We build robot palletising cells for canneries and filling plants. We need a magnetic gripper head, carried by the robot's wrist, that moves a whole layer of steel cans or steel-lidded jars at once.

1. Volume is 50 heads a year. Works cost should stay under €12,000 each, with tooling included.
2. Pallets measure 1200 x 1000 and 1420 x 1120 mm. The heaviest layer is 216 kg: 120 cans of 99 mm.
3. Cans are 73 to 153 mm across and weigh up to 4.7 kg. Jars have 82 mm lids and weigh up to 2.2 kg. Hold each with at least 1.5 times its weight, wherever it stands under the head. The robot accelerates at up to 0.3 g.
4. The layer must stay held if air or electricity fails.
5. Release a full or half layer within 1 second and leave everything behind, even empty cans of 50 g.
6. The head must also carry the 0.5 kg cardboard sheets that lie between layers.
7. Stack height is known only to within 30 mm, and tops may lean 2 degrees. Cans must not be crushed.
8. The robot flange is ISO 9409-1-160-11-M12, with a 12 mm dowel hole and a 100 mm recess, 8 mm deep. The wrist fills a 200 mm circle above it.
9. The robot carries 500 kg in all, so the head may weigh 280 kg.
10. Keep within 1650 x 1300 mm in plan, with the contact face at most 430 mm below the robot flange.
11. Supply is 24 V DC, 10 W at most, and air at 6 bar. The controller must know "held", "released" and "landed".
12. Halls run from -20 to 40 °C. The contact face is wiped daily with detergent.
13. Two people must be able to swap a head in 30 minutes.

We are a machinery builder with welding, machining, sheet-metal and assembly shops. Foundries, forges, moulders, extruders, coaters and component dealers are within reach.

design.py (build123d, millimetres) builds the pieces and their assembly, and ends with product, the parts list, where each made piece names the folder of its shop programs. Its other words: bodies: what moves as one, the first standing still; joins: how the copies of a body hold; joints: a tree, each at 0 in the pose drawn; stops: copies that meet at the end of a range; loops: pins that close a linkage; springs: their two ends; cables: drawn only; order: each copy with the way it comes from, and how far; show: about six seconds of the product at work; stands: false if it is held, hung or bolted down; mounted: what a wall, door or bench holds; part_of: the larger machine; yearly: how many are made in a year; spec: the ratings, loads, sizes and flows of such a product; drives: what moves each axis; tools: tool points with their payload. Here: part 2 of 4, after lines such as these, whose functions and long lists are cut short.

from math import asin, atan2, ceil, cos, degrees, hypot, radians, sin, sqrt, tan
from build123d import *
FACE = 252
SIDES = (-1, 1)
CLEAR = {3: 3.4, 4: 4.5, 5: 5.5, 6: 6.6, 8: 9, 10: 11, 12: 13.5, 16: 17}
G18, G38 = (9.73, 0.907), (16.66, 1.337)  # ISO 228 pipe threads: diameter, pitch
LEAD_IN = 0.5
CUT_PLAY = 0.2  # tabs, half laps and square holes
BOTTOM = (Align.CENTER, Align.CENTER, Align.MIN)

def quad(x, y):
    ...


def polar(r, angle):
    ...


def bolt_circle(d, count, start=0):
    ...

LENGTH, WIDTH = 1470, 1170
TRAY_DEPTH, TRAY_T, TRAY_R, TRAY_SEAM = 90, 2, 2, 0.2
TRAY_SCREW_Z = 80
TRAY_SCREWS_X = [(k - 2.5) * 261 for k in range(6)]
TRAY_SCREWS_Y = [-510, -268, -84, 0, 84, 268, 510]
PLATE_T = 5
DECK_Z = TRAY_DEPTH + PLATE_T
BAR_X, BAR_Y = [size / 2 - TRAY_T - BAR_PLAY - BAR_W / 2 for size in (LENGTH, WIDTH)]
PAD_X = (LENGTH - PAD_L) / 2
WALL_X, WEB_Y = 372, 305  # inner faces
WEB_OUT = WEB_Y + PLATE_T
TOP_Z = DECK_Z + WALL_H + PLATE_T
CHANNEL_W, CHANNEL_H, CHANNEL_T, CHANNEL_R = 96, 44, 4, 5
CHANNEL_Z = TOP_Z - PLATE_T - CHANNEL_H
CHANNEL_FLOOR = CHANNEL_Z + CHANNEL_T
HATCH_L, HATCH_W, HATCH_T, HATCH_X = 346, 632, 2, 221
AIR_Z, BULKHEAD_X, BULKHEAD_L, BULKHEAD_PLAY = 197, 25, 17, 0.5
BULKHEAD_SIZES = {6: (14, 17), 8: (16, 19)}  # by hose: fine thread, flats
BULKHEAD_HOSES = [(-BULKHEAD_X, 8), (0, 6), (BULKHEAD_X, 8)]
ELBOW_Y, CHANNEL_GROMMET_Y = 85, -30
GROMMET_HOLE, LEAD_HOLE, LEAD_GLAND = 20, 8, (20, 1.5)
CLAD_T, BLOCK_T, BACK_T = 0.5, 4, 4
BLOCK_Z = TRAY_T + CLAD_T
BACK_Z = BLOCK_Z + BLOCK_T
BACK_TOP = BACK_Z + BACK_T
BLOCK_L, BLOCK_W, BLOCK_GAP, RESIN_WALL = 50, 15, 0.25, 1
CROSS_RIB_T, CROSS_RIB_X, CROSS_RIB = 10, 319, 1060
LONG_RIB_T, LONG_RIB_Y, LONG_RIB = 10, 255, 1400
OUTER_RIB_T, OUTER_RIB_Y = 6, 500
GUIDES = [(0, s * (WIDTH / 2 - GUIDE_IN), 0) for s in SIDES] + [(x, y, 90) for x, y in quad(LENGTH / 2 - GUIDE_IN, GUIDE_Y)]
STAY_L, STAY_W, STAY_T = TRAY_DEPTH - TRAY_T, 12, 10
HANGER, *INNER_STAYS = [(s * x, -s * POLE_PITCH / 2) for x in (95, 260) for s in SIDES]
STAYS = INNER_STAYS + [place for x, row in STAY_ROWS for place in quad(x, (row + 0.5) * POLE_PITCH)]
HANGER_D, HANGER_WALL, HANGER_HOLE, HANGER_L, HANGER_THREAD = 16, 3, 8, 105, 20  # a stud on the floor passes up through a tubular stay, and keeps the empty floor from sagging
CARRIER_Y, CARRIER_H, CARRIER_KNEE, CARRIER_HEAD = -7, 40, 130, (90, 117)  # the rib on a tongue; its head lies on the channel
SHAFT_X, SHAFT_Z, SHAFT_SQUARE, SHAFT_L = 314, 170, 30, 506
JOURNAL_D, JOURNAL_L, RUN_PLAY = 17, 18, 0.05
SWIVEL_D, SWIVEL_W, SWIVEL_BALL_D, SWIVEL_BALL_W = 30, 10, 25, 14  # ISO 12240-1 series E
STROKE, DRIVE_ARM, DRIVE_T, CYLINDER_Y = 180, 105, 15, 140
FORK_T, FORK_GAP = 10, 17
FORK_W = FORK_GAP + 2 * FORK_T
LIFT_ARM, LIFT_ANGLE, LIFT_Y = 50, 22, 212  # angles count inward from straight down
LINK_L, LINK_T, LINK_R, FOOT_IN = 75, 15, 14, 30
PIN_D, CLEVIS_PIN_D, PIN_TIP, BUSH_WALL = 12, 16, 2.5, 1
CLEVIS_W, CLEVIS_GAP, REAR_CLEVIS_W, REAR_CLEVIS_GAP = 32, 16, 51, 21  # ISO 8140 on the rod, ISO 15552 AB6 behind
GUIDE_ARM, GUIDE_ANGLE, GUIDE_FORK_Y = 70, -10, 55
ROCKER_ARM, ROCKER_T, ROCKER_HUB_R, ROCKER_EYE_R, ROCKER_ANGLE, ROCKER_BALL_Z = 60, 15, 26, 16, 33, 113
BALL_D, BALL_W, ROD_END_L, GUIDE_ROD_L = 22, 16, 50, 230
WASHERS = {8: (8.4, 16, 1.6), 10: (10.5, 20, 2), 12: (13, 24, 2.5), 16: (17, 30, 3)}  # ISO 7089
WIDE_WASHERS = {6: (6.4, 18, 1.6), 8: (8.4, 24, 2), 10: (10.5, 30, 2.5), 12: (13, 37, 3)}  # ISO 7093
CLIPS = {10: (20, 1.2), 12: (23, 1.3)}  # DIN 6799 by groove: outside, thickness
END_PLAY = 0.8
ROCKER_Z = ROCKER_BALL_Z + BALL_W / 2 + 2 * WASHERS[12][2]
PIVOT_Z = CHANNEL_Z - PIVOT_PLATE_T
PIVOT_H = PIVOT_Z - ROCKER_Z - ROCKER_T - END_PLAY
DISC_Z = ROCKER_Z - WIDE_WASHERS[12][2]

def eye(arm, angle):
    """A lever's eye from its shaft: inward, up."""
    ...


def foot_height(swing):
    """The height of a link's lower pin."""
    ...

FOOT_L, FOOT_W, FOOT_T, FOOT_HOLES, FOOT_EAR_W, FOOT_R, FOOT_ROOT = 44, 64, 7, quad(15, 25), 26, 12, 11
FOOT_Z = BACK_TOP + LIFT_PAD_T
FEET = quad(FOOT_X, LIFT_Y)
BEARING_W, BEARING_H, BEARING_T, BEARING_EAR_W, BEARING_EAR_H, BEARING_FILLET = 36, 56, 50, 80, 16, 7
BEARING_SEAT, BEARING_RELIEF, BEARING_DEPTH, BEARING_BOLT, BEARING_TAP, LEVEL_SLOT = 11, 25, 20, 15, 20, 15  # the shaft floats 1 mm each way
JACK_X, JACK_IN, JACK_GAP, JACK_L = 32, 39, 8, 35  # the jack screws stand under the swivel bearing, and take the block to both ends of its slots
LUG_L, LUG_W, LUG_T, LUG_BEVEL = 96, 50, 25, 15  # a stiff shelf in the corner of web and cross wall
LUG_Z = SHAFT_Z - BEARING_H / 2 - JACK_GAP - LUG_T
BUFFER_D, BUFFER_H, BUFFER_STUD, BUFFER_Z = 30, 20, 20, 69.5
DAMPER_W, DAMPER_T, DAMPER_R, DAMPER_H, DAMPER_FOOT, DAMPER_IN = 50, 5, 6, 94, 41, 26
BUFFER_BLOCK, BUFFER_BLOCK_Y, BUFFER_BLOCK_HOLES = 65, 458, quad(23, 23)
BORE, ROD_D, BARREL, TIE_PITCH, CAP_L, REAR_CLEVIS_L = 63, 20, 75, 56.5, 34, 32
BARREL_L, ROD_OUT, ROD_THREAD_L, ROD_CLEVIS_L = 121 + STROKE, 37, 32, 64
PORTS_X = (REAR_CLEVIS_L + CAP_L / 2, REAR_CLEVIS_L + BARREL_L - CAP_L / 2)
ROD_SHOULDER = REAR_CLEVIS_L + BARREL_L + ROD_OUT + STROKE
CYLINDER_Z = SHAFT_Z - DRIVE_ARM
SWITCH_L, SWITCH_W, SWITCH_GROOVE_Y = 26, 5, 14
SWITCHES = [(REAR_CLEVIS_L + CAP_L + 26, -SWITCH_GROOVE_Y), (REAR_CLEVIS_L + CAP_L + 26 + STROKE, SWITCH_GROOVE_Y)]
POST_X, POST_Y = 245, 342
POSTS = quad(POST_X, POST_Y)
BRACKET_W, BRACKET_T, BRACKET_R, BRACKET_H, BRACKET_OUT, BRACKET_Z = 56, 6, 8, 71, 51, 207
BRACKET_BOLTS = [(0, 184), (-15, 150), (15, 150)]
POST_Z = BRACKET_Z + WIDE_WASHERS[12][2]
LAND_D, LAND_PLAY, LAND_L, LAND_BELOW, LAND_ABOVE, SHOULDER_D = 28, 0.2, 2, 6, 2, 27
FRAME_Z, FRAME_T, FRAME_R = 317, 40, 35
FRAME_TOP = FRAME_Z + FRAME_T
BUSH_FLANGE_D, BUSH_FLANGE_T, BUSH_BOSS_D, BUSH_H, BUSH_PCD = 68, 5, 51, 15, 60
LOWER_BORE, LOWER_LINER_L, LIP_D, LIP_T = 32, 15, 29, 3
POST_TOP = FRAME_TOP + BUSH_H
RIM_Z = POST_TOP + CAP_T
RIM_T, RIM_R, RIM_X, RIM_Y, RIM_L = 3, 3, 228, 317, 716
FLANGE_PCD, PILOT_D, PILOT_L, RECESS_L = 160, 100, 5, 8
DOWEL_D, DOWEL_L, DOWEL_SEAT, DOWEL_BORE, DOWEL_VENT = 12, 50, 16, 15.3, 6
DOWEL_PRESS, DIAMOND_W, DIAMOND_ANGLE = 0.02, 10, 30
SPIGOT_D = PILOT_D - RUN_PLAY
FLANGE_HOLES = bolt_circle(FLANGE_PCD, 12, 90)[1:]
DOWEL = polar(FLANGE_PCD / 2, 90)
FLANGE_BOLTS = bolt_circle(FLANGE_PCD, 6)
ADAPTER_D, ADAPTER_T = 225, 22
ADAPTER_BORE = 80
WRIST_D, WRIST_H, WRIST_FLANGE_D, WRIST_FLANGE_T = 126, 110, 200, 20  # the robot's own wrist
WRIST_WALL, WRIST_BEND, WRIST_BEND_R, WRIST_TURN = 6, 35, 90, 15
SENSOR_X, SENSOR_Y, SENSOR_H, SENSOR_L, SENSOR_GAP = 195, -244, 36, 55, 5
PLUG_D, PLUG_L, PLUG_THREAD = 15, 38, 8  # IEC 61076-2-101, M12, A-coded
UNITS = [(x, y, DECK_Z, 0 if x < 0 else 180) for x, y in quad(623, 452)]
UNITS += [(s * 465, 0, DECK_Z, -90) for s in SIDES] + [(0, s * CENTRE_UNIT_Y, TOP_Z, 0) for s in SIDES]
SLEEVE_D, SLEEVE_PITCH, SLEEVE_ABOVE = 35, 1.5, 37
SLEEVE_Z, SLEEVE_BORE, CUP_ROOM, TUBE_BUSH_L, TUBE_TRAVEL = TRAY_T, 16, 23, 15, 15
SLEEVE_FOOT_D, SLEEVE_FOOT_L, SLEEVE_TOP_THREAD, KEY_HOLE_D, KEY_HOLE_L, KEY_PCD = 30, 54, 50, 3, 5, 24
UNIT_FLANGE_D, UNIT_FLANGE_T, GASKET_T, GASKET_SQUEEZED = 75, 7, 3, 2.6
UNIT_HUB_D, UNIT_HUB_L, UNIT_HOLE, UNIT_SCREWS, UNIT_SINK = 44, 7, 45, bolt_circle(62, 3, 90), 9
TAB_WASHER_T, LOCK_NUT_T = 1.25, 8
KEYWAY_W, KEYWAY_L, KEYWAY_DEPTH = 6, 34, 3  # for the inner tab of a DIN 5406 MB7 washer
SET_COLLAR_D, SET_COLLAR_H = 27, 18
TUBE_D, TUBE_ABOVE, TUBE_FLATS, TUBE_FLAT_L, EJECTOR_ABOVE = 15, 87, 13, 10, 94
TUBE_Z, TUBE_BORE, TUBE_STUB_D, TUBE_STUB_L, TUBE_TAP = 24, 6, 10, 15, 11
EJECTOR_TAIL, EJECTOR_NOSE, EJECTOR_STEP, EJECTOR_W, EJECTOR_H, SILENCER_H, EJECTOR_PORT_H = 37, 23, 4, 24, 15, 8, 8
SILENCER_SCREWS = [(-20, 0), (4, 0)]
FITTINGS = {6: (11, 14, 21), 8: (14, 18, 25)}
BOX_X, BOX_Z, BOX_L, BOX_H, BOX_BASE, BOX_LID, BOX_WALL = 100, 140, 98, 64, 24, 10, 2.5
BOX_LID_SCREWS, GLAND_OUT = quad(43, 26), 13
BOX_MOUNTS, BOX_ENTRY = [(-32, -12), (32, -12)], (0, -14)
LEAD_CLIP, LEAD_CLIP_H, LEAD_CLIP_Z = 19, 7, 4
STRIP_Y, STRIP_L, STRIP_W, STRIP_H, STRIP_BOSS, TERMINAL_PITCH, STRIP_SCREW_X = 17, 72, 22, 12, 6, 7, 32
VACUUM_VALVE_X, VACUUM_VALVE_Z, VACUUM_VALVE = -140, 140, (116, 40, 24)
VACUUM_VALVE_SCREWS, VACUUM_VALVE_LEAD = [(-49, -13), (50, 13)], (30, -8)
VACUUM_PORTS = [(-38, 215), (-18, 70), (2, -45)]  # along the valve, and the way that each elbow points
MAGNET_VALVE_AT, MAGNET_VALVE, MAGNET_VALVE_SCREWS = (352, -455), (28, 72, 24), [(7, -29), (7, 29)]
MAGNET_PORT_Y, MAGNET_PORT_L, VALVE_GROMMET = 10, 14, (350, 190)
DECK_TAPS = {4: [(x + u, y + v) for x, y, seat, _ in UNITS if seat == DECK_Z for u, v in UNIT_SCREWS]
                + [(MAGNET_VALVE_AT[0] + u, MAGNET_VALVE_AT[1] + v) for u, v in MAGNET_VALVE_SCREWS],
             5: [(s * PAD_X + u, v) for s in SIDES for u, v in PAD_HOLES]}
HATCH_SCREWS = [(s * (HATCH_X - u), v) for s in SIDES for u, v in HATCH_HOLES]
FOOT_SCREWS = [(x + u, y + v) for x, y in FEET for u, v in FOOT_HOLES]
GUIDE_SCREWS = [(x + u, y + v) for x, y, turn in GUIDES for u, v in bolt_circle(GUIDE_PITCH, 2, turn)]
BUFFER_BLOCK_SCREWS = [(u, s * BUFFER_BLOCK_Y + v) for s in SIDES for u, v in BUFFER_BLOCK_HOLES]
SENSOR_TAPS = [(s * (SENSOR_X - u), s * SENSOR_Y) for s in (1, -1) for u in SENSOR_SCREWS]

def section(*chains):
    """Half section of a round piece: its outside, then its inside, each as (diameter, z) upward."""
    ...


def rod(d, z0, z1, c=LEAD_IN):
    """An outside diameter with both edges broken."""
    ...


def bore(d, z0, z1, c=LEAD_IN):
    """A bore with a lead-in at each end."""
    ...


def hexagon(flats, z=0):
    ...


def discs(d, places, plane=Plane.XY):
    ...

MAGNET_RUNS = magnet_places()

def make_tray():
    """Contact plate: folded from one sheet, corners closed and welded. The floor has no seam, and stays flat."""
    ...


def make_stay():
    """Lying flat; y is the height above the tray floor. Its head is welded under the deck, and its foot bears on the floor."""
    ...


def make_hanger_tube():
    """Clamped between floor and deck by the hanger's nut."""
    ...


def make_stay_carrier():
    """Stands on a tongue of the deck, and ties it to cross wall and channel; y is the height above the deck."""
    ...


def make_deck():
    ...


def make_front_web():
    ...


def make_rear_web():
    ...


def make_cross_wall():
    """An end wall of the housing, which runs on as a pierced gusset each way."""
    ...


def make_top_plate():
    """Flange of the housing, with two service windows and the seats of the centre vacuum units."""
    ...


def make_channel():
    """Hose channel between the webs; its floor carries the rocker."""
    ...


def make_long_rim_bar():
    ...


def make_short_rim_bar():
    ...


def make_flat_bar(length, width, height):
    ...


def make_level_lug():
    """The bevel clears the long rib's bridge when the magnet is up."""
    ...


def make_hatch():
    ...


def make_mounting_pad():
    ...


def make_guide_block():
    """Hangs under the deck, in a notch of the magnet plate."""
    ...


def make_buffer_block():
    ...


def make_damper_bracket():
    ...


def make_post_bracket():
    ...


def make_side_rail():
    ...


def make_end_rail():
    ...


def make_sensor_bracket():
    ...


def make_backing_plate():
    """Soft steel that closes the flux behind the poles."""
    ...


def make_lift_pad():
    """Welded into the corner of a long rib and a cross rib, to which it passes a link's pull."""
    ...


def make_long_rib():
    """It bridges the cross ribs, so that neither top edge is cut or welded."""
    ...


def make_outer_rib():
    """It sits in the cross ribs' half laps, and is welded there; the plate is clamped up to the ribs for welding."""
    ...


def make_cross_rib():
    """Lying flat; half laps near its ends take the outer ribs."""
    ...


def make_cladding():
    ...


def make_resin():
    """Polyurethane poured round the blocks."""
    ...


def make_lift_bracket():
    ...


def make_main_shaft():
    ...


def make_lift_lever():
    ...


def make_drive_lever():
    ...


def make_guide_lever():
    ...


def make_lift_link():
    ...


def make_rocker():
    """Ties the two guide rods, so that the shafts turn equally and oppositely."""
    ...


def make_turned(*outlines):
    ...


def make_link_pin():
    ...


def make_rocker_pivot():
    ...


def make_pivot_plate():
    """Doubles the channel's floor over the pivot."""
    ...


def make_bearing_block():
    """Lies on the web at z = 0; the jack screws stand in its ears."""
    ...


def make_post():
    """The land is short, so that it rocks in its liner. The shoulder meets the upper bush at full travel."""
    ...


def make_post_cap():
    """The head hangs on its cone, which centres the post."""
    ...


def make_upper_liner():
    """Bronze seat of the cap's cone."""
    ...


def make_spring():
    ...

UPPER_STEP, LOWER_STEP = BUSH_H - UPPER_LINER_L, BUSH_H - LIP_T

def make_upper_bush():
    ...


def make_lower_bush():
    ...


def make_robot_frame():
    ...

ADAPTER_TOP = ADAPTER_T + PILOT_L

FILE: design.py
ADAPTER = ([(SPIGOT_D - 2, -PILOT_L), (SPIGOT_D, 1 - PILOT_L), (SPIGOT_D, 0), *rod(ADAPTER_D, 0, ADAPTER_T, 1), (SPIGOT_D, ADAPTER_T), (SPIGOT_D, ADAPTER_TOP - 1), (SPIGOT_D - 2, ADAPTER_TOP)],
           bore(ADAPTER_BORE, -PILOT_L, ADAPTER_TOP))


def make_adapter_flange():
    """One spigot centres it in the frame, the other in the robot's flange."""
    with BuildPart() as adapter:
        revolve(section(*ADAPTER), Axis.Z)
        with Locations(*FLANGE_HOLES):
            Hole(CLEAR[12] / 2)
        with Locations(DOWEL):
            Hole(DOWEL_D / 2)
    return adapter.part


# ================================================================ vacuum units
def sleeve_outline(seat):
    length, room, bush = seat + SLEEVE_ABOVE - SLEEVE_Z, TUBE_Z + TUBE_TRAVEL - SLEEVE_Z, TUBE_D + 2 * BUSH_WALL
    inside = [(CUP_ROOM + 1, 0), (CUP_ROOM, LEAD_IN), (CUP_ROOM, room), (bush + 1, room), (bush, room + LEAD_IN), (bush, room + TUBE_BUSH_L),
              (SLEEVE_BORE, room + TUBE_BUSH_L), (SLEEVE_BORE, length - TUBE_BUSH_L), (bush, length - TUBE_BUSH_L), (bush, length - LEAD_IN), (bush + 1, length)]
    step = (SLEEVE_D - SLEEVE_FOOT_D) / 2
    return rod(SLEEVE_FOOT_D, 0, length)[:2] + [(SLEEVE_FOOT_D, SLEEVE_FOOT_L), (SLEEVE_D, SLEEVE_FOOT_L + step)] + rod(SLEEVE_D, 0, length, 1)[2:], inside


def make_sleeve(seat):
    """Guides the tube. A pin key screws it down until its foot bears on the tray floor, where it is free to lie off centre."""
    with BuildPart() as sleeve:
        revolve(section(*sleeve_outline(seat)), Axis.Z)
        with Locations(*[(x, y, seat + SLEEVE_ABOVE - SLEEVE_Z) for x, y in bolt_circle(KEY_PCD, 2)]):
            Hole(KEY_HOLE_D / 2, KEY_HOLE_L)
        with BuildSketch(Plane.XZ.offset(-SLEEVE_D / 2)):
            with Locations((0, seat + SLEEVE_ABOVE - SLEEVE_Z)):
                SlotOverall(2 * KEYWAY_L, KEYWAY_W, rotation=90)
        extrude(amount=KEYWAY_DEPTH, mode=Mode.SUBTRACT)
    return sleeve.part


def make_short_sleeve():
    return make_sleeve(DECK_Z)


def make_long_sleeve():
    return make_sleeve(TOP_Z)


def tube_outline(seat):
    d, length = TUBE_D - RUN_PLAY, seat + TUBE_ABOVE - TUBE_Z
    top = length + TUBE_STUB_L
    return (rod(d, 0, length) + [(TUBE_STUB_D, length), (TUBE_STUB_D, top - 0.7), (TUBE_STUB_D - 1.4, top)],
            [(8, 0), (8, TUBE_TAP), (TUBE_BORE, TUBE_TAP), (TUBE_BORE, top)])


def make_tube(seat):
    with BuildPart() as tube:
        revolve(section(*tube_outline(seat)), Axis.Z)
        with Locations(*[(0, s * (TUBE_FLATS + TUBE_D) / 2, seat + TUBE_ABOVE - TUBE_Z - 1 - TUBE_FLAT_L / 2) for s in SIDES]):
            Box(TUBE_D, TUBE_D, TUBE_FLAT_L, mode=Mode.SUBTRACT)
    return tube.part


def make_short_tube():
    return make_tube(DECK_Z)


def make_long_tube():
    return make_tube(TOP_Z)


SET_COLLAR = rod(SET_COLLAR_D, 0, SET_COLLAR_H), bore(TUBE_D, 0, SET_COLLAR_H)


def make_set_collar():
    """Sets how far the cup hangs out."""
    with BuildPart() as collar:
        revolve(section(*SET_COLLAR), Axis.Z)
        extrude(discs(5, [(0, SET_COLLAR_H / 2)], Plane.XZ), SET_COLLAR_D, mode=Mode.SUBTRACT)
    return collar.part


UNIT_FLANGE = ([(UNIT_HUB_D - 1, -UNIT_HUB_L), (UNIT_HUB_D, LEAD_IN - UNIT_HUB_L), (UNIT_HUB_D, 0), *rod(UNIT_FLANGE_D, 0, UNIT_FLANGE_T)],
               bore(SLEEVE_D, -UNIT_HUB_L, UNIT_FLANGE_T))


def make_vacuum_flange():
    with BuildPart() as flange:
        revolve(section(*UNIT_FLANGE), Axis.Z)
        with Locations(*[(x, y, UNIT_FLANGE_T) for x, y in UNIT_SCREWS]):
            CounterSinkHole(CLEAR[4] / 2, UNIT_SINK / 2, counter_sink_angle=90)
    return flange.part


def make_flange_gasket():
    with BuildPart() as gasket:
        Cylinder(UNIT_FLANGE_D / 2, GASKET_T, align=BOTTOM)
        Hole(UNIT_HOLE / 2)
        with Locations(*UNIT_SCREWS):
            Hole(CLEAR[4] / 2)
    return gasket.part


# ================================================================ bought: fasteners and bushes
FLATS = {6: 10, 8: 13, 10: 16, 12: 18, 16: 24}


def make_ring(inside, outside, height):
    with BuildPart() as ring:
        Cylinder(outside / 2, height, align=BOTTOM)
        Hole(inside / 2)
    return ring.part


def make_hex_bolt(d, length):
    with BuildPart() as bolt:
        extrude(hexagon(FLATS[d]), {8: 5.3, 10: 6.4}[d])
        revolve(section([(d - 1.2, -length), (d, 0.6 - length), (d, 0)]), Axis.Z)
    return bolt.part


def make_screw(kind, d, length):
    """Socket screws: cap, button, countersunk or set."""
    key = {3: 2.5, 4: 3, 5: 4, 6: 5, 8: 6, 12: 10}[d] if kind == "cap" else 2.5 if kind == "set" else {4: 2.5, 5: 3, 6: 4}[d]
    if kind == "cap":
        across = {3: 5.5, 4: 7, 5: 8.5, 6: 10, 8: 13, 12: 18}[d]
        head = [(d, 0), (across, 0), (across, 0.9 * d), (across - 0.2 * d, d)]
    elif kind == "button":
        across, high = {4: (7.6, 2.2), 5: (9.5, 2.75), 6: (10.5, 3.3)}[d]
        head = [(d, 0), (across, 0), (across, 0.15 * high), (0.9 * across, 0.45 * high), (0.72 * across, 0.8 * high), (0.5 * across, high)]
    else:
        head = [(d, -0.62 * d), (2.24 * d, 0)] if kind == "countersunk" else [(d, 0)]
    with BuildPart() as screw:
        revolve(section([(0.8 * d, -length), (d, 0.1 * d - length), *head]), Axis.Z)
        extrude(hexagon(key, head[-1][1]), -0.4 * d, mode=Mode.SUBTRACT)
    return screw.part


def make_nut(d, height, insert=0, flats=None):
    with BuildPart() as nut:
        extrude(hexagon(flats or FLATS[d]), height)
        if insert:
            revolve(section([(0.94 * FLATS[d], height), (0.8 * FLATS[d], height + insert)]), Axis.Z)
        Hole(d / 2)
    return nut.part


def make_diamond_pin():
    """Round in the frame; above it, relieved along Y, so that it sets the angle and leaves the centring to the spigots."""
    with BuildPart() as pin:
        shank, head = DOWEL_D + DOWEL_PRESS, DOWEL_D - RUN_PLAY
        revolve(section(rod(shank, 0, DOWEL_L, 1.2)[:2] + [(shank, DOWEL_SEAT), (head, DOWEL_SEAT)] + rod(head, 0, DOWEL_L, 1.2)[2:]), Axis.Z)
        with BuildSketch(Plane.XY.offset(DOWEL_SEAT)):
            Circle(DOWEL_D)
            tip = DIAMOND_W / 2 / tan(radians(DIAMOND_ANGLE))
            Polygon((tip, 0), (0, DIAMOND_W / 2), (-tip, 0), (0, -DIAMOND_W / 2), align=None, mode=Mode.SUBTRACT)
        extrude(amount=DOWEL_L, mode=Mode.SUBTRACT)
    return pin.part


def make_clip(groove):
    """DIN 6799; it opens toward +X."""
    outside, t = CLIPS[groove]
    with BuildPart() as clip:
        with BuildSketch():
            Circle(outside / 2)
            Circle(groove / 2, mode=Mode.SUBTRACT)
            Rectangle(outside, 0.85 * groove, align=(Align.MIN, Align.CENTER), mode=Mode.SUBTRACT)
        extrude(amount=t)
    return clip.part


def make_shaft_bush():
    """Outer ring of a spherical plain bearing, about its centre."""
    with BuildPart() as ring:
        Cylinder(SWIVEL_D / 2, SWIVEL_W)
        Sphere(SWIVEL_BALL_D / 2 + 0.05, mode=Mode.SUBTRACT)
    return ring.part


def make_ball(d, width, hole):
    """Inner ring of a rod end or a spherical plain bearing."""
    with BuildPart() as ball:
        Sphere(d / 2)
        Box(d + 2, d + 2, width, mode=Mode.INTERSECT)
        Hole(hole / 2)
    return ball.part


def make_lock_nut():
    """DIN 981 KM7."""
    with BuildPart() as nut:
        revolve(section([(46, 0), (52, 1.5), (52, LOCK_NUT_T - LEAD_IN), (51, LOCK_NUT_T)], [(SLEEVE_D, 0), (SLEEVE_D, LOCK_NUT_T)]), Axis.Z)
        with PolarLocations(26, 4):
            Box(4, 5, LOCK_NUT_T, align=BOTTOM, mode=Mode.SUBTRACT)
    return nut.part


def make_tab_washer():
    """DIN 5406 MB7."""
    with BuildPart() as washer:
        with BuildSketch():
            Circle(46 / 2)
            with PolarLocations(25, 13):
                Rectangle(7, 5)
            Circle(SLEEVE_D / 2 + 0.1, mode=Mode.SUBTRACT)
            with Locations((0, SLEEVE_D / 2)):
                Rectangle(KEYWAY_W - CUT_PLAY, 5)
        extrude(amount=TAB_WASHER_T)
    return washer.part


def make_buffer():
    return make_turned([(BUFFER_D - 4, -BUFFER_H), (BUFFER_D, 2 - BUFFER_H), (BUFFER_D, 0), (8, 0), (8, BUFFER_STUD)])


def make_grommet(hole, way, t):
    """Its groove runs from z = 0 to t."""
    return make_turned([(hole - 1, -3), (hole + 1.6, 0), (hole, 0), (hole, t), (hole + 5, t), (hole + 5, t + 2)], [(way, -3), (way, t + 2)])


# ================================================================ bought: linkage and pneumatics
def make_rod_end():
    """DIN ISO 12240-4 K, M12 female: the eye at the origin, the shank along +X."""
    with BuildPart() as end:
        Cylinder(16, 12)
        Box(24, 17, 12, align=(Align.MIN, Align.CENTER, Align.CENTER))
        extrude(discs(17.5, [(0, 0)], Plane.YZ.offset(22)), ROD_END_L - 22)
        extrude(discs(22, [(0, 0)], Plane.YZ.offset(ROD_END_L)), -6.5)
        extrude(discs(12, [(0, 0)], Plane.YZ.offset(ROD_END_L)), -24, mode=Mode.SUBTRACT)
        Sphere(BALL_D / 2 + 0.05, mode=Mode.SUBTRACT)
    return end.part


def make_cylinder_barrel():
    """Along X from the rear pin; both ports face -Y."""
    front = REAR_CLEVIS_L + BARREL_L
    with BuildPart() as barrel:
        with BuildSketch(Plane.YZ.offset(REAR_CLEVIS_L), Plane.YZ.offset(front - CAP_L)):
            RectangleRounded(BARREL, BARREL, 7)
        extrude(amount=CAP_L)
        with BuildSketch(Plane.YZ.offset(REAR_CLEVIS_L + CAP_L)):
            RectangleRounded(BARREL - 2, BARREL - 2, 8)
            with Locations(*quad(SWITCH_GROOVE_Y, BARREL / 2 - 1)):
                Rectangle(SWITCH_W, 2 * SWITCH_W, mode=Mode.SUBTRACT)
            with Locations(*quad(BARREL / 2 - 1, 18)):
                Circle(3, mode=Mode.SUBTRACT)
        extrude(amount=BARREL_L - 2 * CAP_L)
        extrude(discs(45, [(0, 0)], Plane.YZ.offset(front)), 28)
        extrude(discs(BORE, [(0, 0)], Plane.YZ.offset(REAR_CLEVIS_L + CAP_L)), BARREL_L - 2 * CAP_L, mode=Mode.SUBTRACT)
        extrude(discs(ROD_D + 0.1, [(0, 0)], Plane.YZ.offset(front - CAP_L)), 2 * CAP_L, mode=Mode.SUBTRACT)
        extrude(discs(8, quad(TIE_PITCH / 2, TIE_PITCH / 2), Plane.YZ.offset(REAR_CLEVIS_L)), 16, mode=Mode.SUBTRACT)
        extrude(discs(G38[0], [(x, 0) for x in PORTS_X], Plane.XZ.offset(BARREL / 2)), -11, mode=Mode.SUBTRACT)
    return barrel.part


def make_piston_rod():
    """Along Z from the rear pin, fully out."""
    front = REAR_CLEVIS_L + BARREL_L - CAP_L
    back = REAR_CLEVIS_L + CAP_L + STROKE
    return make_turned([(BORE - 0.1, back), (BORE - 0.1, front), (ROD_D, front), (ROD_D, ROD_SHOULDER), (16, ROD_SHOULDER), (16, ROD_SHOULDER + ROD_THREAD_L)])


def make_rear_clevis():
    with BuildPart() as clevis:
        with BuildSketch(Plane.YZ.offset(REAR_CLEVIS_L)):
            RectangleRounded(BARREL, BARREL, 7)
            with Locations(*quad(TIE_PITCH / 2, TIE_PITCH / 2)):
                Circle(CLEAR[8] / 2, mode=Mode.SUBTRACT)
        extrude(amount=-9)
        with BuildSketch(Plane.XZ.offset(REAR_CLEVIS_GAP / 2), Plane.XZ.offset(-REAR_CLEVIS_W / 2)):
            Circle(16)
            Rectangle(REAR_CLEVIS_L, 32, align=(Align.MIN, Align.CENTER))
            Circle(CLEVIS_PIN_D / 2, mode=Mode.SUBTRACT)
        extrude(amount=(REAR_CLEVIS_W - REAR_CLEVIS_GAP) / 2)
    return clevis.part


def make_rod_clevis():
    """ISO 8140, M16 x 1.5: the pin at the origin, the shank along -X."""
    with BuildPart() as clevis:
        with BuildSketch(Plane.XZ):
            Circle(CLEVIS_W / 2)
            Rectangle(42, CLEVIS_W, align=(Align.MAX, Align.CENTER))
            Circle(CLEVIS_PIN_D / 2, mode=Mode.SUBTRACT)
        extrude(amount=CLEVIS_W / 2, both=True)
        extrude(discs(26, [(0, 0)], Plane.YZ.offset(-ROD_CLEVIS_L)), 24)
        Box(2 * CLEVIS_W, CLEVIS_GAP, 2 * CLEVIS_W, mode=Mode.SUBTRACT)
        extrude(discs(16, [(0, 0)], Plane.YZ.offset(-ROD_CLEVIS_L)), CLEVIS_W, mode=Mode.SUBTRACT)
    return clevis.part


def make_elbow(hose, thread, stud):
    """Push-in elbow: the stud points to -Z, the hose leaves along +X."""
    body, high, reach = FITTINGS[hose]
    with BuildPart() as elbow:
        revolve(section([(thread, -stud), (thread, 0), (body, 0), (body, high + body / 2 + 0.5), (body - 3, high + body / 2 + 1.5)]), Axis.Z)
        extrude(hexagon(round(thread) + 3), 4)
        extrude(discs(body - 0.6, [(0, high)], Plane.YZ), reach - 2)
        extrude(discs(body - 2, [(0, high)], Plane.YZ), reach)
        extrude(discs(hose, [(0, high)], Plane.YZ), reach, mode=Mode.SUBTRACT)
        extrude(discs(hose, [(0, 0)], Plane.XY.offset(-stud)), stud + high + hose / 2 + 0.5, mode=Mode.SUBTRACT)
    return elbow.part


def make_bulkhead(hose):
    thread, flats = BULKHEAD_SIZES[hose]
    with BuildPart() as fitting:
        revolve(section([(thread, -BULKHEAD_L), (thread, 0), (thread - 2, 0), (thread - 2, 12), (thread - 3, 12), (thread - 3, 15)]), Axis.Z)
        extrude(hexagon(flats), 5)
        Hole(hose / 2)
    return fitting.part


def make_bulkhead_nut(hose):
    thread, flats = BULKHEAD_SIZES[hose]
    return make_nut(thread, 4, flats=flats)


def make_union():
    return make_turned([(12, -19), (12, -16), (15, -16), (15, -4), (13, -2), (13, 2), (15, 4), (15, 16), (12, 16), (12, 19)], [(8, -19), (8, 19)])


def make_tee():
    """The run lies along X, the branch along +Y."""
    body, _, reach = FITTINGS[6]
    with BuildPart() as tee:
        extrude(discs(body, [(0, 0)], Plane.YZ), reach, both=True)
        extrude(discs(body - 0.6, [(0, 0)], Plane.XZ), -reach)
        extrude(discs(6.2, [(0, 0)], Plane.YZ), reach, both=True, mode=Mode.SUBTRACT)
        extrude(discs(6, [(0, 0)], Plane.XZ), -reach, mode=Mode.SUBTRACT)
    return tee.part


def make_y_piece():
    """The inlet faces -Y, two outlets face +Y."""
    body = FITTINGS[8][0]
    with BuildPart() as piece:
        with BuildSketch(Plane.XZ):
            SlotCenterToCenter(body, body)
        extrude(amount=-22)
        extrude(discs(body - 0.6, [(0, 0)], Plane.XZ), 20)
        extrude(discs(8, [(s * body / 2, 0) for s in SIDES], Plane.XZ.offset(-2)), -20, mode=Mode.SUBTRACT)
        extrude(discs(8, [(0, 0)], Plane.XZ.offset(-6)), 26, mode=Mode.SUBTRACT)
    return piece.part


def make_ejector():
    """The suction port looks down on the Z axis, the air inlet along +X."""
    with BuildPart() as ejector:
        with Locations(((EJECTOR_NOSE - EJECTOR_TAIL) / 2, 0)):
            Box(EJECTOR_NOSE + EJECTOR_TAIL, EJECTOR_W, EJECTOR_H, align=BOTTOM)
        chamfer(ejector.edges().filter_by(Axis.Z), 1)
        Cylinder(TUBE_STUB_D / 2, 10, align=BOTTOM, mode=Mode.SUBTRACT)
        extrude(discs(G18[0], [(0, EJECTOR_PORT_H)], Plane.YZ.offset(EJECTOR_NOSE)), -7, mode=Mode.SUBTRACT)
        extrude(discs(4.5, [(-12, 5), (12, 5)], Plane.XZ), EJECTOR_W, both=True, mode=Mode.SUBTRACT)
        extrude(discs(2.5, [(12, 12)], Plane.XZ), EJECTOR_W, both=True, mode=Mode.SUBTRACT)
        extrude(discs(6, [(s * 5, EJECTOR_PORT_H) for s in SIDES], Plane.YZ.offset(-EJECTOR_TAIL)), 12, mode=Mode.SUBTRACT)
        with Locations(*[(x, y, EJECTOR_H) for x, y in SILENCER_SCREWS]):
            Hole(3 / 2, 4.5)
    return ejector.part


def make_ejector_silencer():
    with BuildPart() as silencer:
        with Locations(((EJECTOR_NOSE - EJECTOR_STEP - EJECTOR_TAIL) / 2, 0)):
            Box(EJECTOR_NOSE - EJECTOR_STEP + EJECTOR_TAIL, EJECTOR_W, SILENCER_H, align=BOTTOM)
        chamfer(silencer.edges().group_by(Axis.Z)[-1], 1.5)
        with Locations(*[(x, y, SILENCER_H) for x, y in SILENCER_SCREWS]):
            CounterBoreHole(CLEAR[3] / 2, 3.2, 4)
    return silencer.part


def make_suction_cup():
    """Bellows cup on an M8 nipple, whose shoulder lies at z = 0."""
    return make_turned([(20, -27), (13, -22), (19, -18), (12, -14), (19, -10), (12, -6), (19, -5), (19, 0), (8, 0), (8, 8)],
                       [(18, -27), (9, -22), (15, -18), (8, -14), (15, -10), (4, -6), (4, 8)])


def make_vacuum_valve():
    """Lies on the web at z = 0; the air inlet is at its +X end."""
    length, high, deep = VACUUM_VALVE
    with BuildPart() as valve:
        Box(length, high, deep, align=BOTTOM)
        chamfer(valve.edges().group_by(Axis.Z)[-1], 1.5)
        with Locations(*[(x, -high / 2, deep) for x in (-30, -8, 14, 36)]):
            Box(12, 14, 12, mode=Mode.SUBTRACT)
        with Locations((-8, high / 2 - 9, deep)):
            Box(length - 24, 3, 5, mode=Mode.SUBTRACT)
        extrude(discs(17, [(28, 0)], Plane.XY.offset(deep)), 3)
        extrude(hexagon(5, deep + 3).moved(Pos(28, 0)), -3, mode=Mode.SUBTRACT)
        extrude(discs(15, [(0, deep / 2)], Plane.YZ.offset(length / 2)), 12)
        extrude(discs(8, [(0, deep / 2)], Plane.YZ.offset(length / 2 + 12)), -14, mode=Mode.SUBTRACT)
        with Locations(*[(x, 0, deep) for x, _ in VACUUM_PORTS]):
            Hole(G18[0] / 2, 7)
        with Locations(*VACUUM_VALVE_SCREWS):
            Hole(CLEAR[4] / 2)
    return valve.part


def make_magnet_valve():
    """Lies on the deck: the outlets face -X; inlet and silencers stand on top; the coil is at +Y."""
    wide, length, high = MAGNET_VALVE
    with BuildPart() as valve:
        Box(wide, length, high, align=BOTTOM)
        with Locations((0, length / 2, 2)):
            Box(20, 32, 20, align=(Align.CENTER, Align.MIN, Align.MIN))
        outlets = [(s * MAGNET_PORT_Y, high / 2) for s in SIDES]
        extrude(discs(14, outlets, Plane.YZ.offset(-wide / 2)), -MAGNET_PORT_L)
        extrude(discs(8, outlets, Plane.YZ.offset(-wide / 2)), -MAGNET_PORT_L, mode=Mode.SUBTRACT)
        extrude(discs(13, [(-4, y) for y in (-16, 0, 16)], Plane.XY.offset(high)), 12)
        extrude(discs(8, [(-4, 0)], Plane.XY.offset(high)), 12, mode=Mode.SUBTRACT)
        with Locations(*MAGNET_VALVE_SCREWS):
            Hole(CLEAR[4] / 2)
    return valve.part


# ================================================================ bought: electrics
def make_box_base():
    """Lies on the web at z = 0."""
    with BuildPart() as base:
        with BuildSketch():
            RectangleRounded(BOX_L, BOX_H, 4)
        extrude(amount=BOX_BASE)
        with BuildSketch(Plane.XY.offset(BOX_WALL)):
            Rectangle(BOX_L - 2 * BOX_WALL, BOX_H - 2 * BOX_WALL)
            with Locations(*BOX_LID_SCREWS):
                RectangleRounded(10, 10, 3, mode=Mode.SUBTRACT)
        extrude(amount=BOX_BASE, mode=Mode.SUBTRACT)
        extrude(discs(8, [(s * STRIP_SCREW_X, STRIP_Y) for s in SIDES]), BOX_WALL + STRIP_BOSS)
        with Locations(*[(s * STRIP_SCREW_X, STRIP_Y, BOX_WALL + STRIP_BOSS) for s in SIDES]):
            Hole(3 / 2, STRIP_BOSS + 1)
        with Locations(*[(x, y, BOX_BASE) for x, y in BOX_LID_SCREWS]):
            Hole(4 / 2, 12)
        with Locations(*BOX_MOUNTS):
            Hole(CLEAR[4] / 2)
        with Locations(BOX_ENTRY):
            Hole(LEAD_GLAND[0] / 2 + 0.5)
        extrude(discs(16, [(0, GLAND_OUT)], Plane.YZ.offset(BOX_L / 2)), -BOX_WALL, mode=Mode.SUBTRACT)
    return base.part


def make_box_lid():
    with BuildPart() as lid:
        with BuildSketch():
            RectangleRounded(BOX_L, BOX_H, 4)
        extrude(amount=BOX_LID)
        fillet(lid.edges().group_by(Axis.Z)[-1], 1.5)
        with BuildSketch():
            Rectangle(BOX_L - 2 * BOX_WALL, BOX_H - 2 * BOX_WALL)
            with Locations(*BOX_LID_SCREWS):
                RectangleRounded(12, 12, 3, mode=Mode.SUBTRACT)
        extrude(amount=BOX_LID - BOX_WALL, mode=Mode.SUBTRACT)
        with Locations(*[(x, y, BOX_LID) for x, y in BOX_LID_SCREWS]):
            CounterBoreHole(CLEAR[4] / 2, 4, 4)
    return lid.part


TERMINALS = [(k - 3.5) * TERMINAL_PITCH for k in range(8)]


def make_terminal_strip():
    """Three rows of clamps: signals, a 24 V rail and a 0 V rail."""
    with BuildPart() as strip:
        Box(STRIP_L, STRIP_W, STRIP_H, align=BOTTOM)
        with Locations(*[(x, row * TERMINAL_PITCH, STRIP_H) for x in TERMINALS for row in (-1, 0, 1)]):
            Hole(2, 2)
        with GridLocations(2 * STRIP_SCREW_X, 0, 2, 1):
            Hole(CLEAR[3] / 2)
    return strip.part


def make_gland():
    with BuildPart() as gland:
        revolve(section([(16, -8), (16, 0), (15.2, 0), (15.2, 19), (20.1, 19), (20.1, 20), (15.2, 25)]), Axis.Z)
        extrude(hexagon(19), 3.5)
        extrude(hexagon(19, 5.5), 13.5)
        Hole(5)
    return gland.part


def make_lead_gland():
    """Seals and grips six leads; its insert is left open"""
    with BuildPart() as gland:
        revolve(section([(LEAD_GLAND[0], -8), (LEAD_GLAND[0], 22), (23, 22), (18, 28)]), Axis.Z)
        extrude(hexagon(24), 4)
        extrude(hexagon(24, 7), 15)
        Hole(12.5 / 2)
    return gland.part


def make_lead_bush():
    ribs = [(LEAD_HOLE + 0.6, -3), (LEAD_HOLE, -3), (LEAD_HOLE + 0.6, -1), (LEAD_HOLE, -1)]
    return make_turned([(LEAD_HOLE - 1, -PLATE_T), *ribs, (LEAD_HOLE, 0), (11, 0), (11, 1)], [(4, -PLATE_T), (4, 1)])


def make_lead_clip():
    """The lead runs along X."""
    with BuildPart() as clip:
        Box(LEAD_CLIP, LEAD_CLIP, 2, align=BOTTOM)
        Box(LEAD_CLIP / 2, LEAD_CLIP / 2, LEAD_CLIP_H, align=BOTTOM)
        extrude(discs(3.6, [(0, LEAD_CLIP_Z)], Plane.YZ), LEAD_CLIP, both=True, mode=Mode.SUBTRACT)
    return clip.part


def make_proximity_switch():
    """M12 x 1; the sensing face lies at z = 0, the socket below."""
    return make_turned([(12, -SENSOR_L), (12, -5), (10.5, -5), (10.5, 0)])


def make_sensor_plug():
    """Moulded on its lead; the coupling nut lies above z = 0."""
    return make_turned([(7, -PLUG_L), (10, 12 - PLUG_L), (PLUG_D - 2, 14 - PLUG_L), (PLUG_D - 2, -4), (PLUG_D, -4), (PLUG_D, PLUG_THREAD)],
                       [(0, -PLUG_L), (0, 0), (12, 0), (12, PLUG_THREAD)])


# ================================================================ the robot's wrist and the goods
def make_robot_wrist():
    inside = WRIST_D - 2 * WRIST_WALL
    with BuildPart() as wrist:
        revolve(section([(WRIST_FLANGE_D, 0), (WRIST_FLANGE_D, WRIST_FLANGE_T), (WRIST_D, WRIST_FLANGE_T), (WRIST_D, WRIST_H)],
                        [(PILOT_D, 0), (PILOT_D, RECESS_L), (ADAPTER_BORE, RECESS_L), (ADAPTER_BORE, WRIST_FLANGE_T), (inside, WRIST_FLANGE_T), (inside, WRIST_H)]), Axis.Z)
        revolve(wrist.faces().sort_by(Axis.Z)[-1], Axis((*polar(WRIST_BEND_R, WRIST_TURN), WRIST_H), (*polar(1, WRIST_TURN + 90), 0)), WRIST_BEND)
        extrude(discs(12, [*FLANGE_HOLES, DOWEL]), WRIST_FLANGE_T, mode=Mode.SUBTRACT)
    return wrist.part


def can_outline(d, height, beads=0, pitch=0):
    """A three-piece can that hangs below z = 0, with its seams, beads and sunk end."""
    waves = [(d - (0, 0.2 * pitch, 0.2 * pitch, 0)[k % 4], -height / 2 + (k / 4 - beads / 2) * pitch) for k in range(4 * beads)]
    return [(d + 3, -height), (d + 3, 3 - height), (d, 3 - height), *waves, (d, -3), (d + 3, -3), (d + 3, 0), (d, 0), (d - 1, -4.5)]


def jar_outline(d, height):
    return [(d - 16, -height), (d - 4, 4 - height), (d, 12 - height), (d, 24 - height), (d - 2, 27 - height), (d - 2, -44), (d, -41), (d, -30), (d - 5, -21), (79, -14), (79, -10), (85, -10), (84, 0)]


def cone_top_outline(d, height, dome):
    return [(d + 1, -height), (d + 1, 3 - height), (d, 3 - height), (d, -dome - 3), (d + 1, -dome - 3), (d + 1, -dome), (d - 5, -dome), (d - 14, -0.5 * dome), (30, -3), (32, -3), (32, 0)]


KEG = [(164, -252), (164, -248), (159, -246), (168, -232), (166, -226), (173, -212), (173, -200), (171, -196), (171, -56), (173, -52), (173, -40), (166, -26), (168, -20), (155, -6), (158, -4), (158, 0)]
# name: x, y, outline, finish, grams
GOODS = {"Beer keg": (-359, -493, KEG, "#b5352c paint", 600),
         "Aerosol can": (-145, -500, cone_top_outline(57, 220, 14), "#6fb7e0 paint", 350),
         "Large can": (50, -493, can_outline(153, 246, 14, 13), "brass", 400),
         "Small can": (242, -529, can_outline(73, 110, 14, 5), "zinc steel", 50),
         "Fluid can": (418, -528, cone_top_outline(65, 174, 9), "#9c1c1c paint", 550),
         "Gherkin jar": (536, -512, jar_outline(94, 133), "#5f5418 paint", 1000),
         "Empty jar": (671, -482, jar_outline(88, 127), "clear", 300),
         "Apple can": (646, -154, can_outline(153, 243, 14, 10), "#4b7039 paint", 4700)}


# ================================================================ places
def at(x=0, y=0, z=0):
    return Pos(x, y, FACE + z)


def facing(x, y, z, way, x_dir=None):
    """A place whose Z points the given way."""
    return Location(Plane((x, y, FACE + z), x_dir=x_dir or ((0, 1, 0) if abs(way[0]) > 0.9 else (1, 0, 0)), z_dir=way))


def up(z):
    return Pos(0, 0, z)


def on_web(x, z, side=-1, out=0):
    """On a web's outer face, looking out; Y is up."""
    return facing(x, side * (WEB_OUT + out), z, (0, side, 0), (-side, 0, 0))


def both(*places):
    """The linkage is the same after half a turn: the left half, then the right."""
    return [Rot(0, 0, turn) * place for turn in (0, 180) for place in places]


FLIP, ALONG_Y, ALONG_X = Rot(180, 0, 0), Rot(90, 0, 0), Rot(0, 90, 0)


def on_shaft(y, arm=0, angle=0):
    """On the left shaft or at a lever's eye; Z points to -Y."""
    inward, rise = eye(arm, angle)
    return at(inward - SHAFT_X, y, SHAFT_Z + rise) * ALONG_Y


def fork(y):
    return [on_shaft(y) * up(z) for z in (-FORK_W / 2, FORK_GAP / 2)]


LIFT_SIDES = [s * LIFT_Y for s in SIDES]
LINK_TOPS = both(*[on_shaft(y, LIFT_ARM, LIFT_ANGLE) * (FLIP if y < 0 else Pos()) for y in LIFT_SIDES])
LINK_FEET = both(*[at(FOOT_IN - SHAFT_X, y, foot_height(0)) * ALONG_Y * (FLIP if y < 0 else Pos()) for y in LIFT_SIDES])
LINKS = [Location(Plane((a.position + b.position) / 2, x_dir=a.position - b.position, z_dir=(0, 1, 0))) * up(-LINK_T / 2) for a, b in zip(LINK_TOPS, LINK_FEET)]
GUIDE_EYES = both(on_shaft(-GUIDE_FORK_Y, GUIDE_ARM, GUIDE_ANGLE))
ROCKER_TURN = 90 - ROCKER_ANGLE
ROCKER_EYES = both(at(*polar(-ROCKER_ARM, ROCKER_TURN), ROCKER_BALL_Z))
GUIDE_RODS = [Location(Plane(a.position, x_dir=b.position - a.position, z_dir=(b.position - a.position).cross(Vector(0, 0, 1)))) for a, b in zip(GUIDE_EYES, ROCKER_EYES)]
GUIDE_SPAN = (GUIDE_EYES[0].position - ROCKER_EYES[0].position).length
ROD_ENDS = [place * end for place in GUIDE_RODS for end in (Pos(), Pos(GUIDE_SPAN, 0) * Rot(90, 0, 180))]
CYLINDERS = both(at(-SHAFT_X, CYLINDER_Y, CYLINDER_Z))
REAR_PINS, CLEVIS_PINS = [[place * Pos(x, 0) * ALONG_Y for place in CYLINDERS] for x in (0, 2 * SHAFT_X)]
LINK_PINS = LINK_TOPS + LINK_FEET + GUIDE_EYES
BEARINGS = both(*[facing(-SHAFT_X, s * WEB_Y, SHAFT_Z, (0, -s, 0), (s, 0, 0)) for s in SIDES])
SWIVELS = [place * up(BEARING_T - BEARING_SEAT + SWIVEL_W / 2) for place in BEARINGS]
BEARING_BOLTS = [place * Pos(0, s * BEARING_BOLT, -PLATE_T) * FLIP for place in BEARINGS for s in SIDES]

JACKS = [place * Pos(s * JACK_X, -BEARING_H / 2, JACK_IN) * Rot(-90, 0, 0) * Rot(0, 0, 30) for place in BEARINGS for s in SIDES]
PORT_ELBOWS = [place * Pos(x, -BARREL / 2) * ALONG_Y * Rot(0, 0, turn) for place in CYLINDERS for x, turn in zip(PORTS_X, (90, 0))]
CYLINDER_SWITCHES = [CYLINDERS[1] * Pos(x, y, BARREL / 2 - 1 - SWITCH_W) for x, y in SWITCHES]
DAMPERS = [at(x, y, BUFFER_Z) * Rot(0, 0, 0 if y < 0 else 180) for x, y in quad(POST_X, WEB_Y)]
BUFFERS = [place * Pos(0, DAMPER_IN) for place in DAMPERS] + [at(0, s * BUFFER_BLOCK_Y, BUFFER_Z) for s in SIDES]
TOP_BOLTS = [on_web(x, BRACKET_BOLTS[0][1], s) for x, s in quad(POST_X, 1)]
LOW_BOLTS = [on_web(x + u, z, s) for x, s in quad(POST_X, 1) for u, z in BRACKET_BOLTS[1:]]
BRACKET_NUTS = [place * FLIP * up(PLATE_T) for place in TOP_BOLTS] + [place * FLIP * up(PLATE_T + DAMPER_T) for place in LOW_BOLTS]
UPPER_BUSHES = [at(x, y, FRAME_TOP) * Rot(0, 0, 0 if x > 0 else 180) for x, y in POSTS]
LOWER_BUSHES = [place * up(-FRAME_T) * FLIP for place in UPPER_BUSHES]
SENSOR_BRACKETS = both(at(SENSOR_X, SENSOR_Y, FRAME_TOP) * Rot(0, 0, 90))
SENSORS = both(at(RIM_X - SENSOR_GAP, SENSOR_Y, FRAME_TOP + SENSOR_H) * ALONG_X)
PLUGS = [place * up(-SENSOR_L) for place in SENSORS]
SEATS = [at(x, y, seat) for x, y, seat, _ in UNITS]
UNIT_FLANGE_TOP = GASKET_SQUEEZED + UNIT_FLANGE_T
EJECTORS = [at(x, y, seat + EJECTOR_ABOVE) * Rot(0, 0, turn) for x, y, seat, turn in UNITS]
EJECTOR_ELBOWS = [place * Pos(EJECTOR_NOSE, 0, EJECTOR_PORT_H) * ALONG_X for place in EJECTORS]
TERMINAL_BOX = on_web(BOX_X, BOX_Z)
STRIP = TERMINAL_BOX * Pos(0, STRIP_Y, BOX_WALL + STRIP_BOSS)
GLAND = TERMINAL_BOX * Pos(BOX_L / 2, 0, GLAND_OUT) * ALONG_X
VACUUM_VALVE_PLACE = on_web(VACUUM_VALVE_X, VACUUM_VALVE_Z)
VALVE_ELBOWS = [VACUUM_VALVE_PLACE * Pos(x, 0, VACUUM_VALVE[2]) * Rot(0, 0, turn) for x, turn in VACUUM_PORTS]
MAGNET_VALVE_PLACE = at(*MAGNET_VALVE_AT, DECK_Z)
BULKHEADS = [on_web(x, AIR_Z) for x, _ in BULKHEAD_HOSES]
WALL_ELBOWS = [facing(x, y, AIR_Z, (-x, 0, 0), (0, -1, 0)) for x, y in quad(CHANNEL_W / 2 - CHANNEL_T, ELBOW_Y)]
GROMMETS = [on_web(*VALVE_GROMMET, out=-4.5), facing(CHANNEL_W / 2 - CHANNEL_T, CHANNEL_GROMMET_Y, AIR_Z, (1, 0, 0))]
DIAGONAL = degrees(atan2(POST_Y, -POST_X))
LEAD_CLIPS = [at(-135, 0, FRAME_TOP) * Rot(0, 0, -90), at(*polar(185, DIAGONAL), FRAME_TOP) * Rot(0, 0, DIAGONAL)]
UNIONS = [facing(-10, -386, 169, (0.4, -0.8, -0.45)), facing(45, -415, 180, (0.4, -0.88, -0.25))]
Y_PIECES = [at(s * 24, -172, CHANNEL_FLOOR + FITTINGS[8][0] / 2) for s in SIDES]
TEE_Z = DECK_Z + FITTINGS[6][0] / 2
TEES = [at(s * 425, -378, TEE_Z) * Rot(0, 0, -s * 15) for s in SIDES]
TEES += [at(s * 422, 200, TEE_Z) * Rot(0, 0, -s * 90) for s in SIDES] + [at(22, 140, CHANNEL_FLOOR + FITTINGS[6][0] / 2) * Rot(0, 0, 90)]

if __name__ == "__main__":
    washer = {d: make_ring(*size) for d, size in WASHERS.items()}
    wide_washer = {d: make_ring(*size) for d, size in WIDE_WASHERS.items()}
    bolt_m8x25, bolt_m8x30, bolt_m10 = make_hex_bolt(8, 25), make_hex_bolt(8, 30), make_hex_bolt(10, 25)
    button_m4, button_m6x12, button_m6x20 = make_screw("button", 4, 8), make_screw("button", 6, 12), make_screw("button", 6, 20)
    nyloc_m8 = make_nut(8, 6.8, 2.4)
    small_elbow = make_elbow(6, G18[0], 5.5)

    def each(places, piece, shift=Pos()):
        return [place * shift * piece for place in places]

    def spots(places, z):
        return [at(x, y, z) for x, y in places]

    def magnets(length):
        return each(spots(MAGNET_RUNS[length], BLOCK_Z), make_flat_bar(length, BLOCK_W, BLOCK_T))

    assembly = Compound(children=[
        at(z=FRAME_Z) * make_robot_frame(),  # Robot frame-1
        at(z=FRAME_TOP) * make_adapter_flange(),  # Adapter flange-1
        at(z=FRAME_TOP + ADAPTER_T) * make_robot_wrist(),  # Robot wrist-1
        at(*DOWEL, FRAME_TOP - DOWEL_SEAT) * make_diamond_pin(),  # Dowel-1
        *each(spots(FLANGE_BOLTS, FRAME_Z), make_screw("cap", 12, 80), FLIP),  # Wrist bolt
        *each(UPPER_BUSHES, make_upper_bush()),  # Upper bush
        *each(LOWER_BUSHES, make_lower_bush()),  # Lower bush
        *each(UPPER_BUSHES, make_upper_liner(), up(BUSH_H)),  # Upper liner
        *each(LOWER_BUSHES, make_ring(LAND_D, LOWER_BORE, LOWER_LINER_L), up(LOWER_STEP - LOWER_LINER_L)),  # Lower liner
        *each([place * Pos(x, y, BUSH_FLANGE_T) for place in UPPER_BUSHES + LOWER_BUSHES for x, y in bolt_circle(BUSH_PCD, 3)], make_screw("cap", 5, 16)),  # Bush screw
        *each(SENSOR_BRACKETS, make_sensor_bracket()),  # Sensor bracket
        *each(spots(SENSOR_TAPS, FRAME_TOP + RIM_T), make_screw("cap", 5, 12)),  # Sensor screw
        *each(SENSORS, make_proximity_switch()),  # Proximity switch
        *each([place * up(SENSOR_X - RIM_X + SENSOR_GAP + z) for place in SENSORS for z in (0, -RIM_T - 6)], make_nut(12, 6)),  # Sensor nut
        *each(PLUGS, make_sensor_plug()),  # Sensor plug
        *each(LEAD_CLIPS, make_lead_clip()),  # Lead clip

        at() * make_tray(),  # Tray-1
        at(*HANGER, TRAY_T) * make_turned([(7, 0), (7, 1), (6, 1), (6, HANGER_L - LEAD_IN), (5, HANGER_L)]),  # Hanger stud-1
        at(*HANGER, TRAY_T) * make_hanger_tube(),  # Hanger tube-1
        at(*HANGER, DECK_Z) * wide_washer[6],  # Hanger washer-1
        at(*HANGER, DECK_Z + WIDE_WASHERS[6][2]) * make_nut(6, 5.2, 1.8),  # Hanger nut-1
        *each(spots(STAYS, TRAY_T), make_stay(), ALONG_Y * up(-STAY_T / 2)),  # Stay
        *each(both(facing(0, CARRIER_Y - PLATE_T / 2, DECK_Z, (0, 1, 0), (-1, 0, 0))), make_stay_carrier()),  # Stay carrier
        *each([facing(x, s * WIDTH / 2, TRAY_SCREW_Z, (0, s, 0)) for s in SIDES for x in TRAY_SCREWS_X]
              + [facing(s * LENGTH / 2, y, TRAY_SCREW_Z, (s, 0, 0)) for s in SIDES for y in TRAY_SCREWS_Y], button_m6x12),  # Tray screw
        at(z=TRAY_DEPTH) * make_deck(),  # Deck-1
        *each(both(at(0, -BAR_Y, TRAY_SCREW_Z)), make_long_rim_bar()),  # Long rim bar
        *each(both(at(-BAR_X, 0, TRAY_SCREW_Z) * Rot(0, 0, -90)), make_short_rim_bar()),  # Short rim bar
        on_web(0, DECK_Z, -1, -PLATE_T) * make_front_web(),  # Front web-1
        on_web(0, DECK_Z, 1, -PLATE_T) * make_rear_web(),  # Rear web-1
        *each(both(facing(-WALL_X, 0, DECK_Z, (-1, 0, 0), (0, -1, 0))), make_cross_wall()),  # Cross wall
        at(z=CHANNEL_Z) * make_channel(),  # Channel-1
        at(z=PIVOT_Z) * make_pivot_plate(),  # Pivot plate-1
        at(z=TOP_Z - PLATE_T) * make_top_plate(),  # Top plate-1
        *each([at(x, y, LUG_Z) * Rot(0, 0, 180 if y < 0 else 0) for x, y in quad(WALL_X - LUG_L / 2, WEB_Y - LUG_W / 2)], make_level_lug()),  # Level lug
        *each(both(at(-HATCH_X, 0, TOP_Z)), make_hatch()),  # Hatch
        *each(spots(HATCH_SCREWS, TOP_Z + HATCH_T), button_m4),  # Hatch screw
        *each(both(at(-PAD_X, 0, DECK_Z)), make_mounting_pad()),  # Mounting pad
        *each(spots(DECK_TAPS[5], DECK_Z + PLATE_T), make_screw("button", 5, 10)),  # Pad screw
        *each([at(x, y, TRAY_DEPTH) * Rot(0, 0, turn) for x, y, turn in GUIDES], make_guide_block()),  # Guide block
        *each(BUFFERS[4:], make_buffer_block()),  # Buffer block
        *each(spots(GUIDE_SCREWS + BUFFER_BLOCK_SCREWS, DECK_Z), button_m6x20),  # Deck screw
        *each(DAMPERS, make_damper_bracket()),  # Damper bracket
        *each(BUFFERS, make_buffer()),  # Rubber buffer
        *each(BUFFERS[:4], nyloc_m8, up(DAMPER_T)),  # Buffer nut

        *each([on_web(x, BRACKET_Z, s) * Rot(90, 0, 0) for x, s in quad(POST_X, 1)], make_post_bracket()),  # Post bracket
        *each([place * up(BRACKET_T) for place in TOP_BOLTS + LOW_BOLTS] + BRACKET_NUTS, washer[8]),  # Bracket washer
        *each(TOP_BOLTS, bolt_m8x25, up(BRACKET_T + WASHERS[8][2])),  # Upper bracket bolt
        *each(LOW_BOLTS, bolt_m8x30, up(BRACKET_T + WASHERS[8][2])),  # Lower bracket bolt
        *each(BRACKET_NUTS, nyloc_m8, up(WASHERS[8][2])),  # Bracket nut
        *each(spots(POSTS, BRACKET_Z), wide_washer[12]),  # Spring seat
        *each(spots(POSTS, POST_Z), make_post()),  # Post
        *each(spots(POSTS, POST_Z), make_spring()),  # Spring
        *each(spots(POSTS, BRACKET_Z - BRACKET_T), wide_washer[10], FLIP),  # Post washer
        *each(spots(POSTS, POST_TOP), make_post_cap()),  # Post cap
        *each(both(at(RIM_X, 0, RIM_Z) * Rot(0, 0, -90)), make_side_rail()),  # Side rail
        *each(both(at(0, RIM_Y, RIM_Z)), make_end_rail()),  # End rail
        *each(spots(POSTS, RIM_Z + RIM_T), washer[10]),  # Rim washer
        *each([place * FLIP for place in spots(POSTS, BRACKET_Z - BRACKET_T - WIDE_WASHERS[10][2])] + spots(POSTS, RIM_Z + RIM_T + WASHERS[10][2]), bolt_m10),  # Post bolt

        at(z=BACK_Z) * make_backing_plate(),  # Backing plate-1
        *each(both(at(0, -LONG_RIB_Y, BACK_TOP) * ALONG_Y), make_long_rib(), up(-LONG_RIB_T / 2)),  # Long rib
        *each(both(at(0, -OUTER_RIB_Y, BACK_TOP) * ALONG_Y), make_outer_rib(), up(-OUTER_RIB_T / 2)),  # Outer rib
        *each(both(facing(-CROSS_RIB_X, 0, BACK_TOP, (1, 0, 0))), make_cross_rib(), up(-CROSS_RIB_T / 2)),  # Cross rib
        *each([at(x, y, BACK_TOP) * Rot(0, 0, 0 if y > 0 else 180) for x, y in FEET], make_lift_pad()),  # Lift pad
        *magnets(50),  # Magnet run 50
        *magnets(110),  # Magnet run 110
        *magnets(140),  # Magnet run 140
        *magnets(170),  # Magnet run 170
        *magnets(210),  # Magnet run 210
        *magnets(230),  # Magnet run 230
        *magnets(280),  # Magnet run 280
        *magnets(350),  # Magnet run 350
        *magnets(460),  # Magnet run 460
        *magnets(490),  # Magnet run 490
        *magnets(530),  # Magnet run 530
        *magnets(540),  # Magnet run 540
        *magnets(670),  # Magnet run 670
        *magnets(680),  # Magnet run 680
        *magnets(770),  # Magnet run 770
        *magnets(1200),  # Magnet run 1200
        *magnets(1400),  # Magnet run 1400
        at(z=BLOCK_Z) * make_resin(),  # Resin-1
        at(z=TRAY_T) * make_cladding(),  # Cladding-1
        *each(spots(FEET, FOOT_Z), make_lift_bracket()),  # Lift bracket
        *each(spots(FOOT_SCREWS, FOOT_Z + FOOT_T), make_screw("cap", 6, 16)),  # Lift bracket screw

        *each(BEARINGS, make_bearing_block()),  # Bearing block
        *each(SWIVELS, make_shaft_bush()),  # Shaft bush
        *each(SWIVELS, make_ball(SWIVEL_BALL_D, SWIVEL_BALL_W, JOURNAL_D)),  # Shaft bush ball
        *each(BEARING_BOLTS, wide_washer[8]),  # Bearing washer
        *each(BEARING_BOLTS, bolt_m8x25, up(WIDE_WASHERS[8][2])),  # Bearing bolt
        *each(JACKS, make_screw("cap", 8, JACK_L), up(JACK_L - JACK_GAP)),  # Jack screw
        *each(JACKS, make_nut(8, 4), up(BEARING_EAR_H)),  # Jack nut
        *each(both(on_shaft(0)), make_main_shaft()),  # Main shaft
        *each(both(*fork(-LIFT_Y), *fork(LIFT_Y)), make_lift_lever()),  # Lift lever
        *each(both(*[on_shaft(s * CYLINDER_Y) for s in SIDES]), make_drive_lever(), up(-DRIVE_T / 2)),  # Drive lever
        *each(both(*fork(-GUIDE_FORK_Y)), make_guide_lever()),  # Guide lever
        *each(both(*[on_shaft(s * CYLINDER_Y, DRIVE_ARM) for s in SIDES]), make_ring(CLEVIS_PIN_D, CLEVIS_PIN_D + 2 * BUSH_WALL, DRIVE_T), up(-DRIVE_T / 2)),  # Lever bush
        *each(LINKS, make_lift_link()),  # Lift link
        *each([place * Pos(s * LINK_L / 2, 0) for place in LINKS for s in SIDES], make_ring(PIN_D, PIN_D + 2 * BUSH_WALL, LINK_T)),  # Link bush
        *each(LINK_PINS, make_link_pin(), up(FORK_W / 2)),  # Link pin
        *each(LINK_PINS, make_clip(10), up(-FORK_W / 2 - END_PLAY - CLIPS[10][1]) * Rot(0, 0, 180)),  # Link clip
        at(z=PIVOT_Z - PIVOT_H) * make_rocker_pivot(),  # Rocker pivot-1
        at(z=CHANNEL_FLOOR) * washer[16],  # Pivot washer-1
        at(z=CHANNEL_FLOOR + WASHERS[16][2]) * make_nut(16, 14.8, 4.8),  # Pivot nut-1
        at(z=DISC_Z) * wide_washer[12],  # Pivot disc-1
        at(z=DISC_Z) * FLIP * make_screw("cap", 12, 20),  # Pivot screw-1
        at(z=ROCKER_Z) * Rot(0, 0, ROCKER_TURN) * make_rocker(),  # Rocker-1
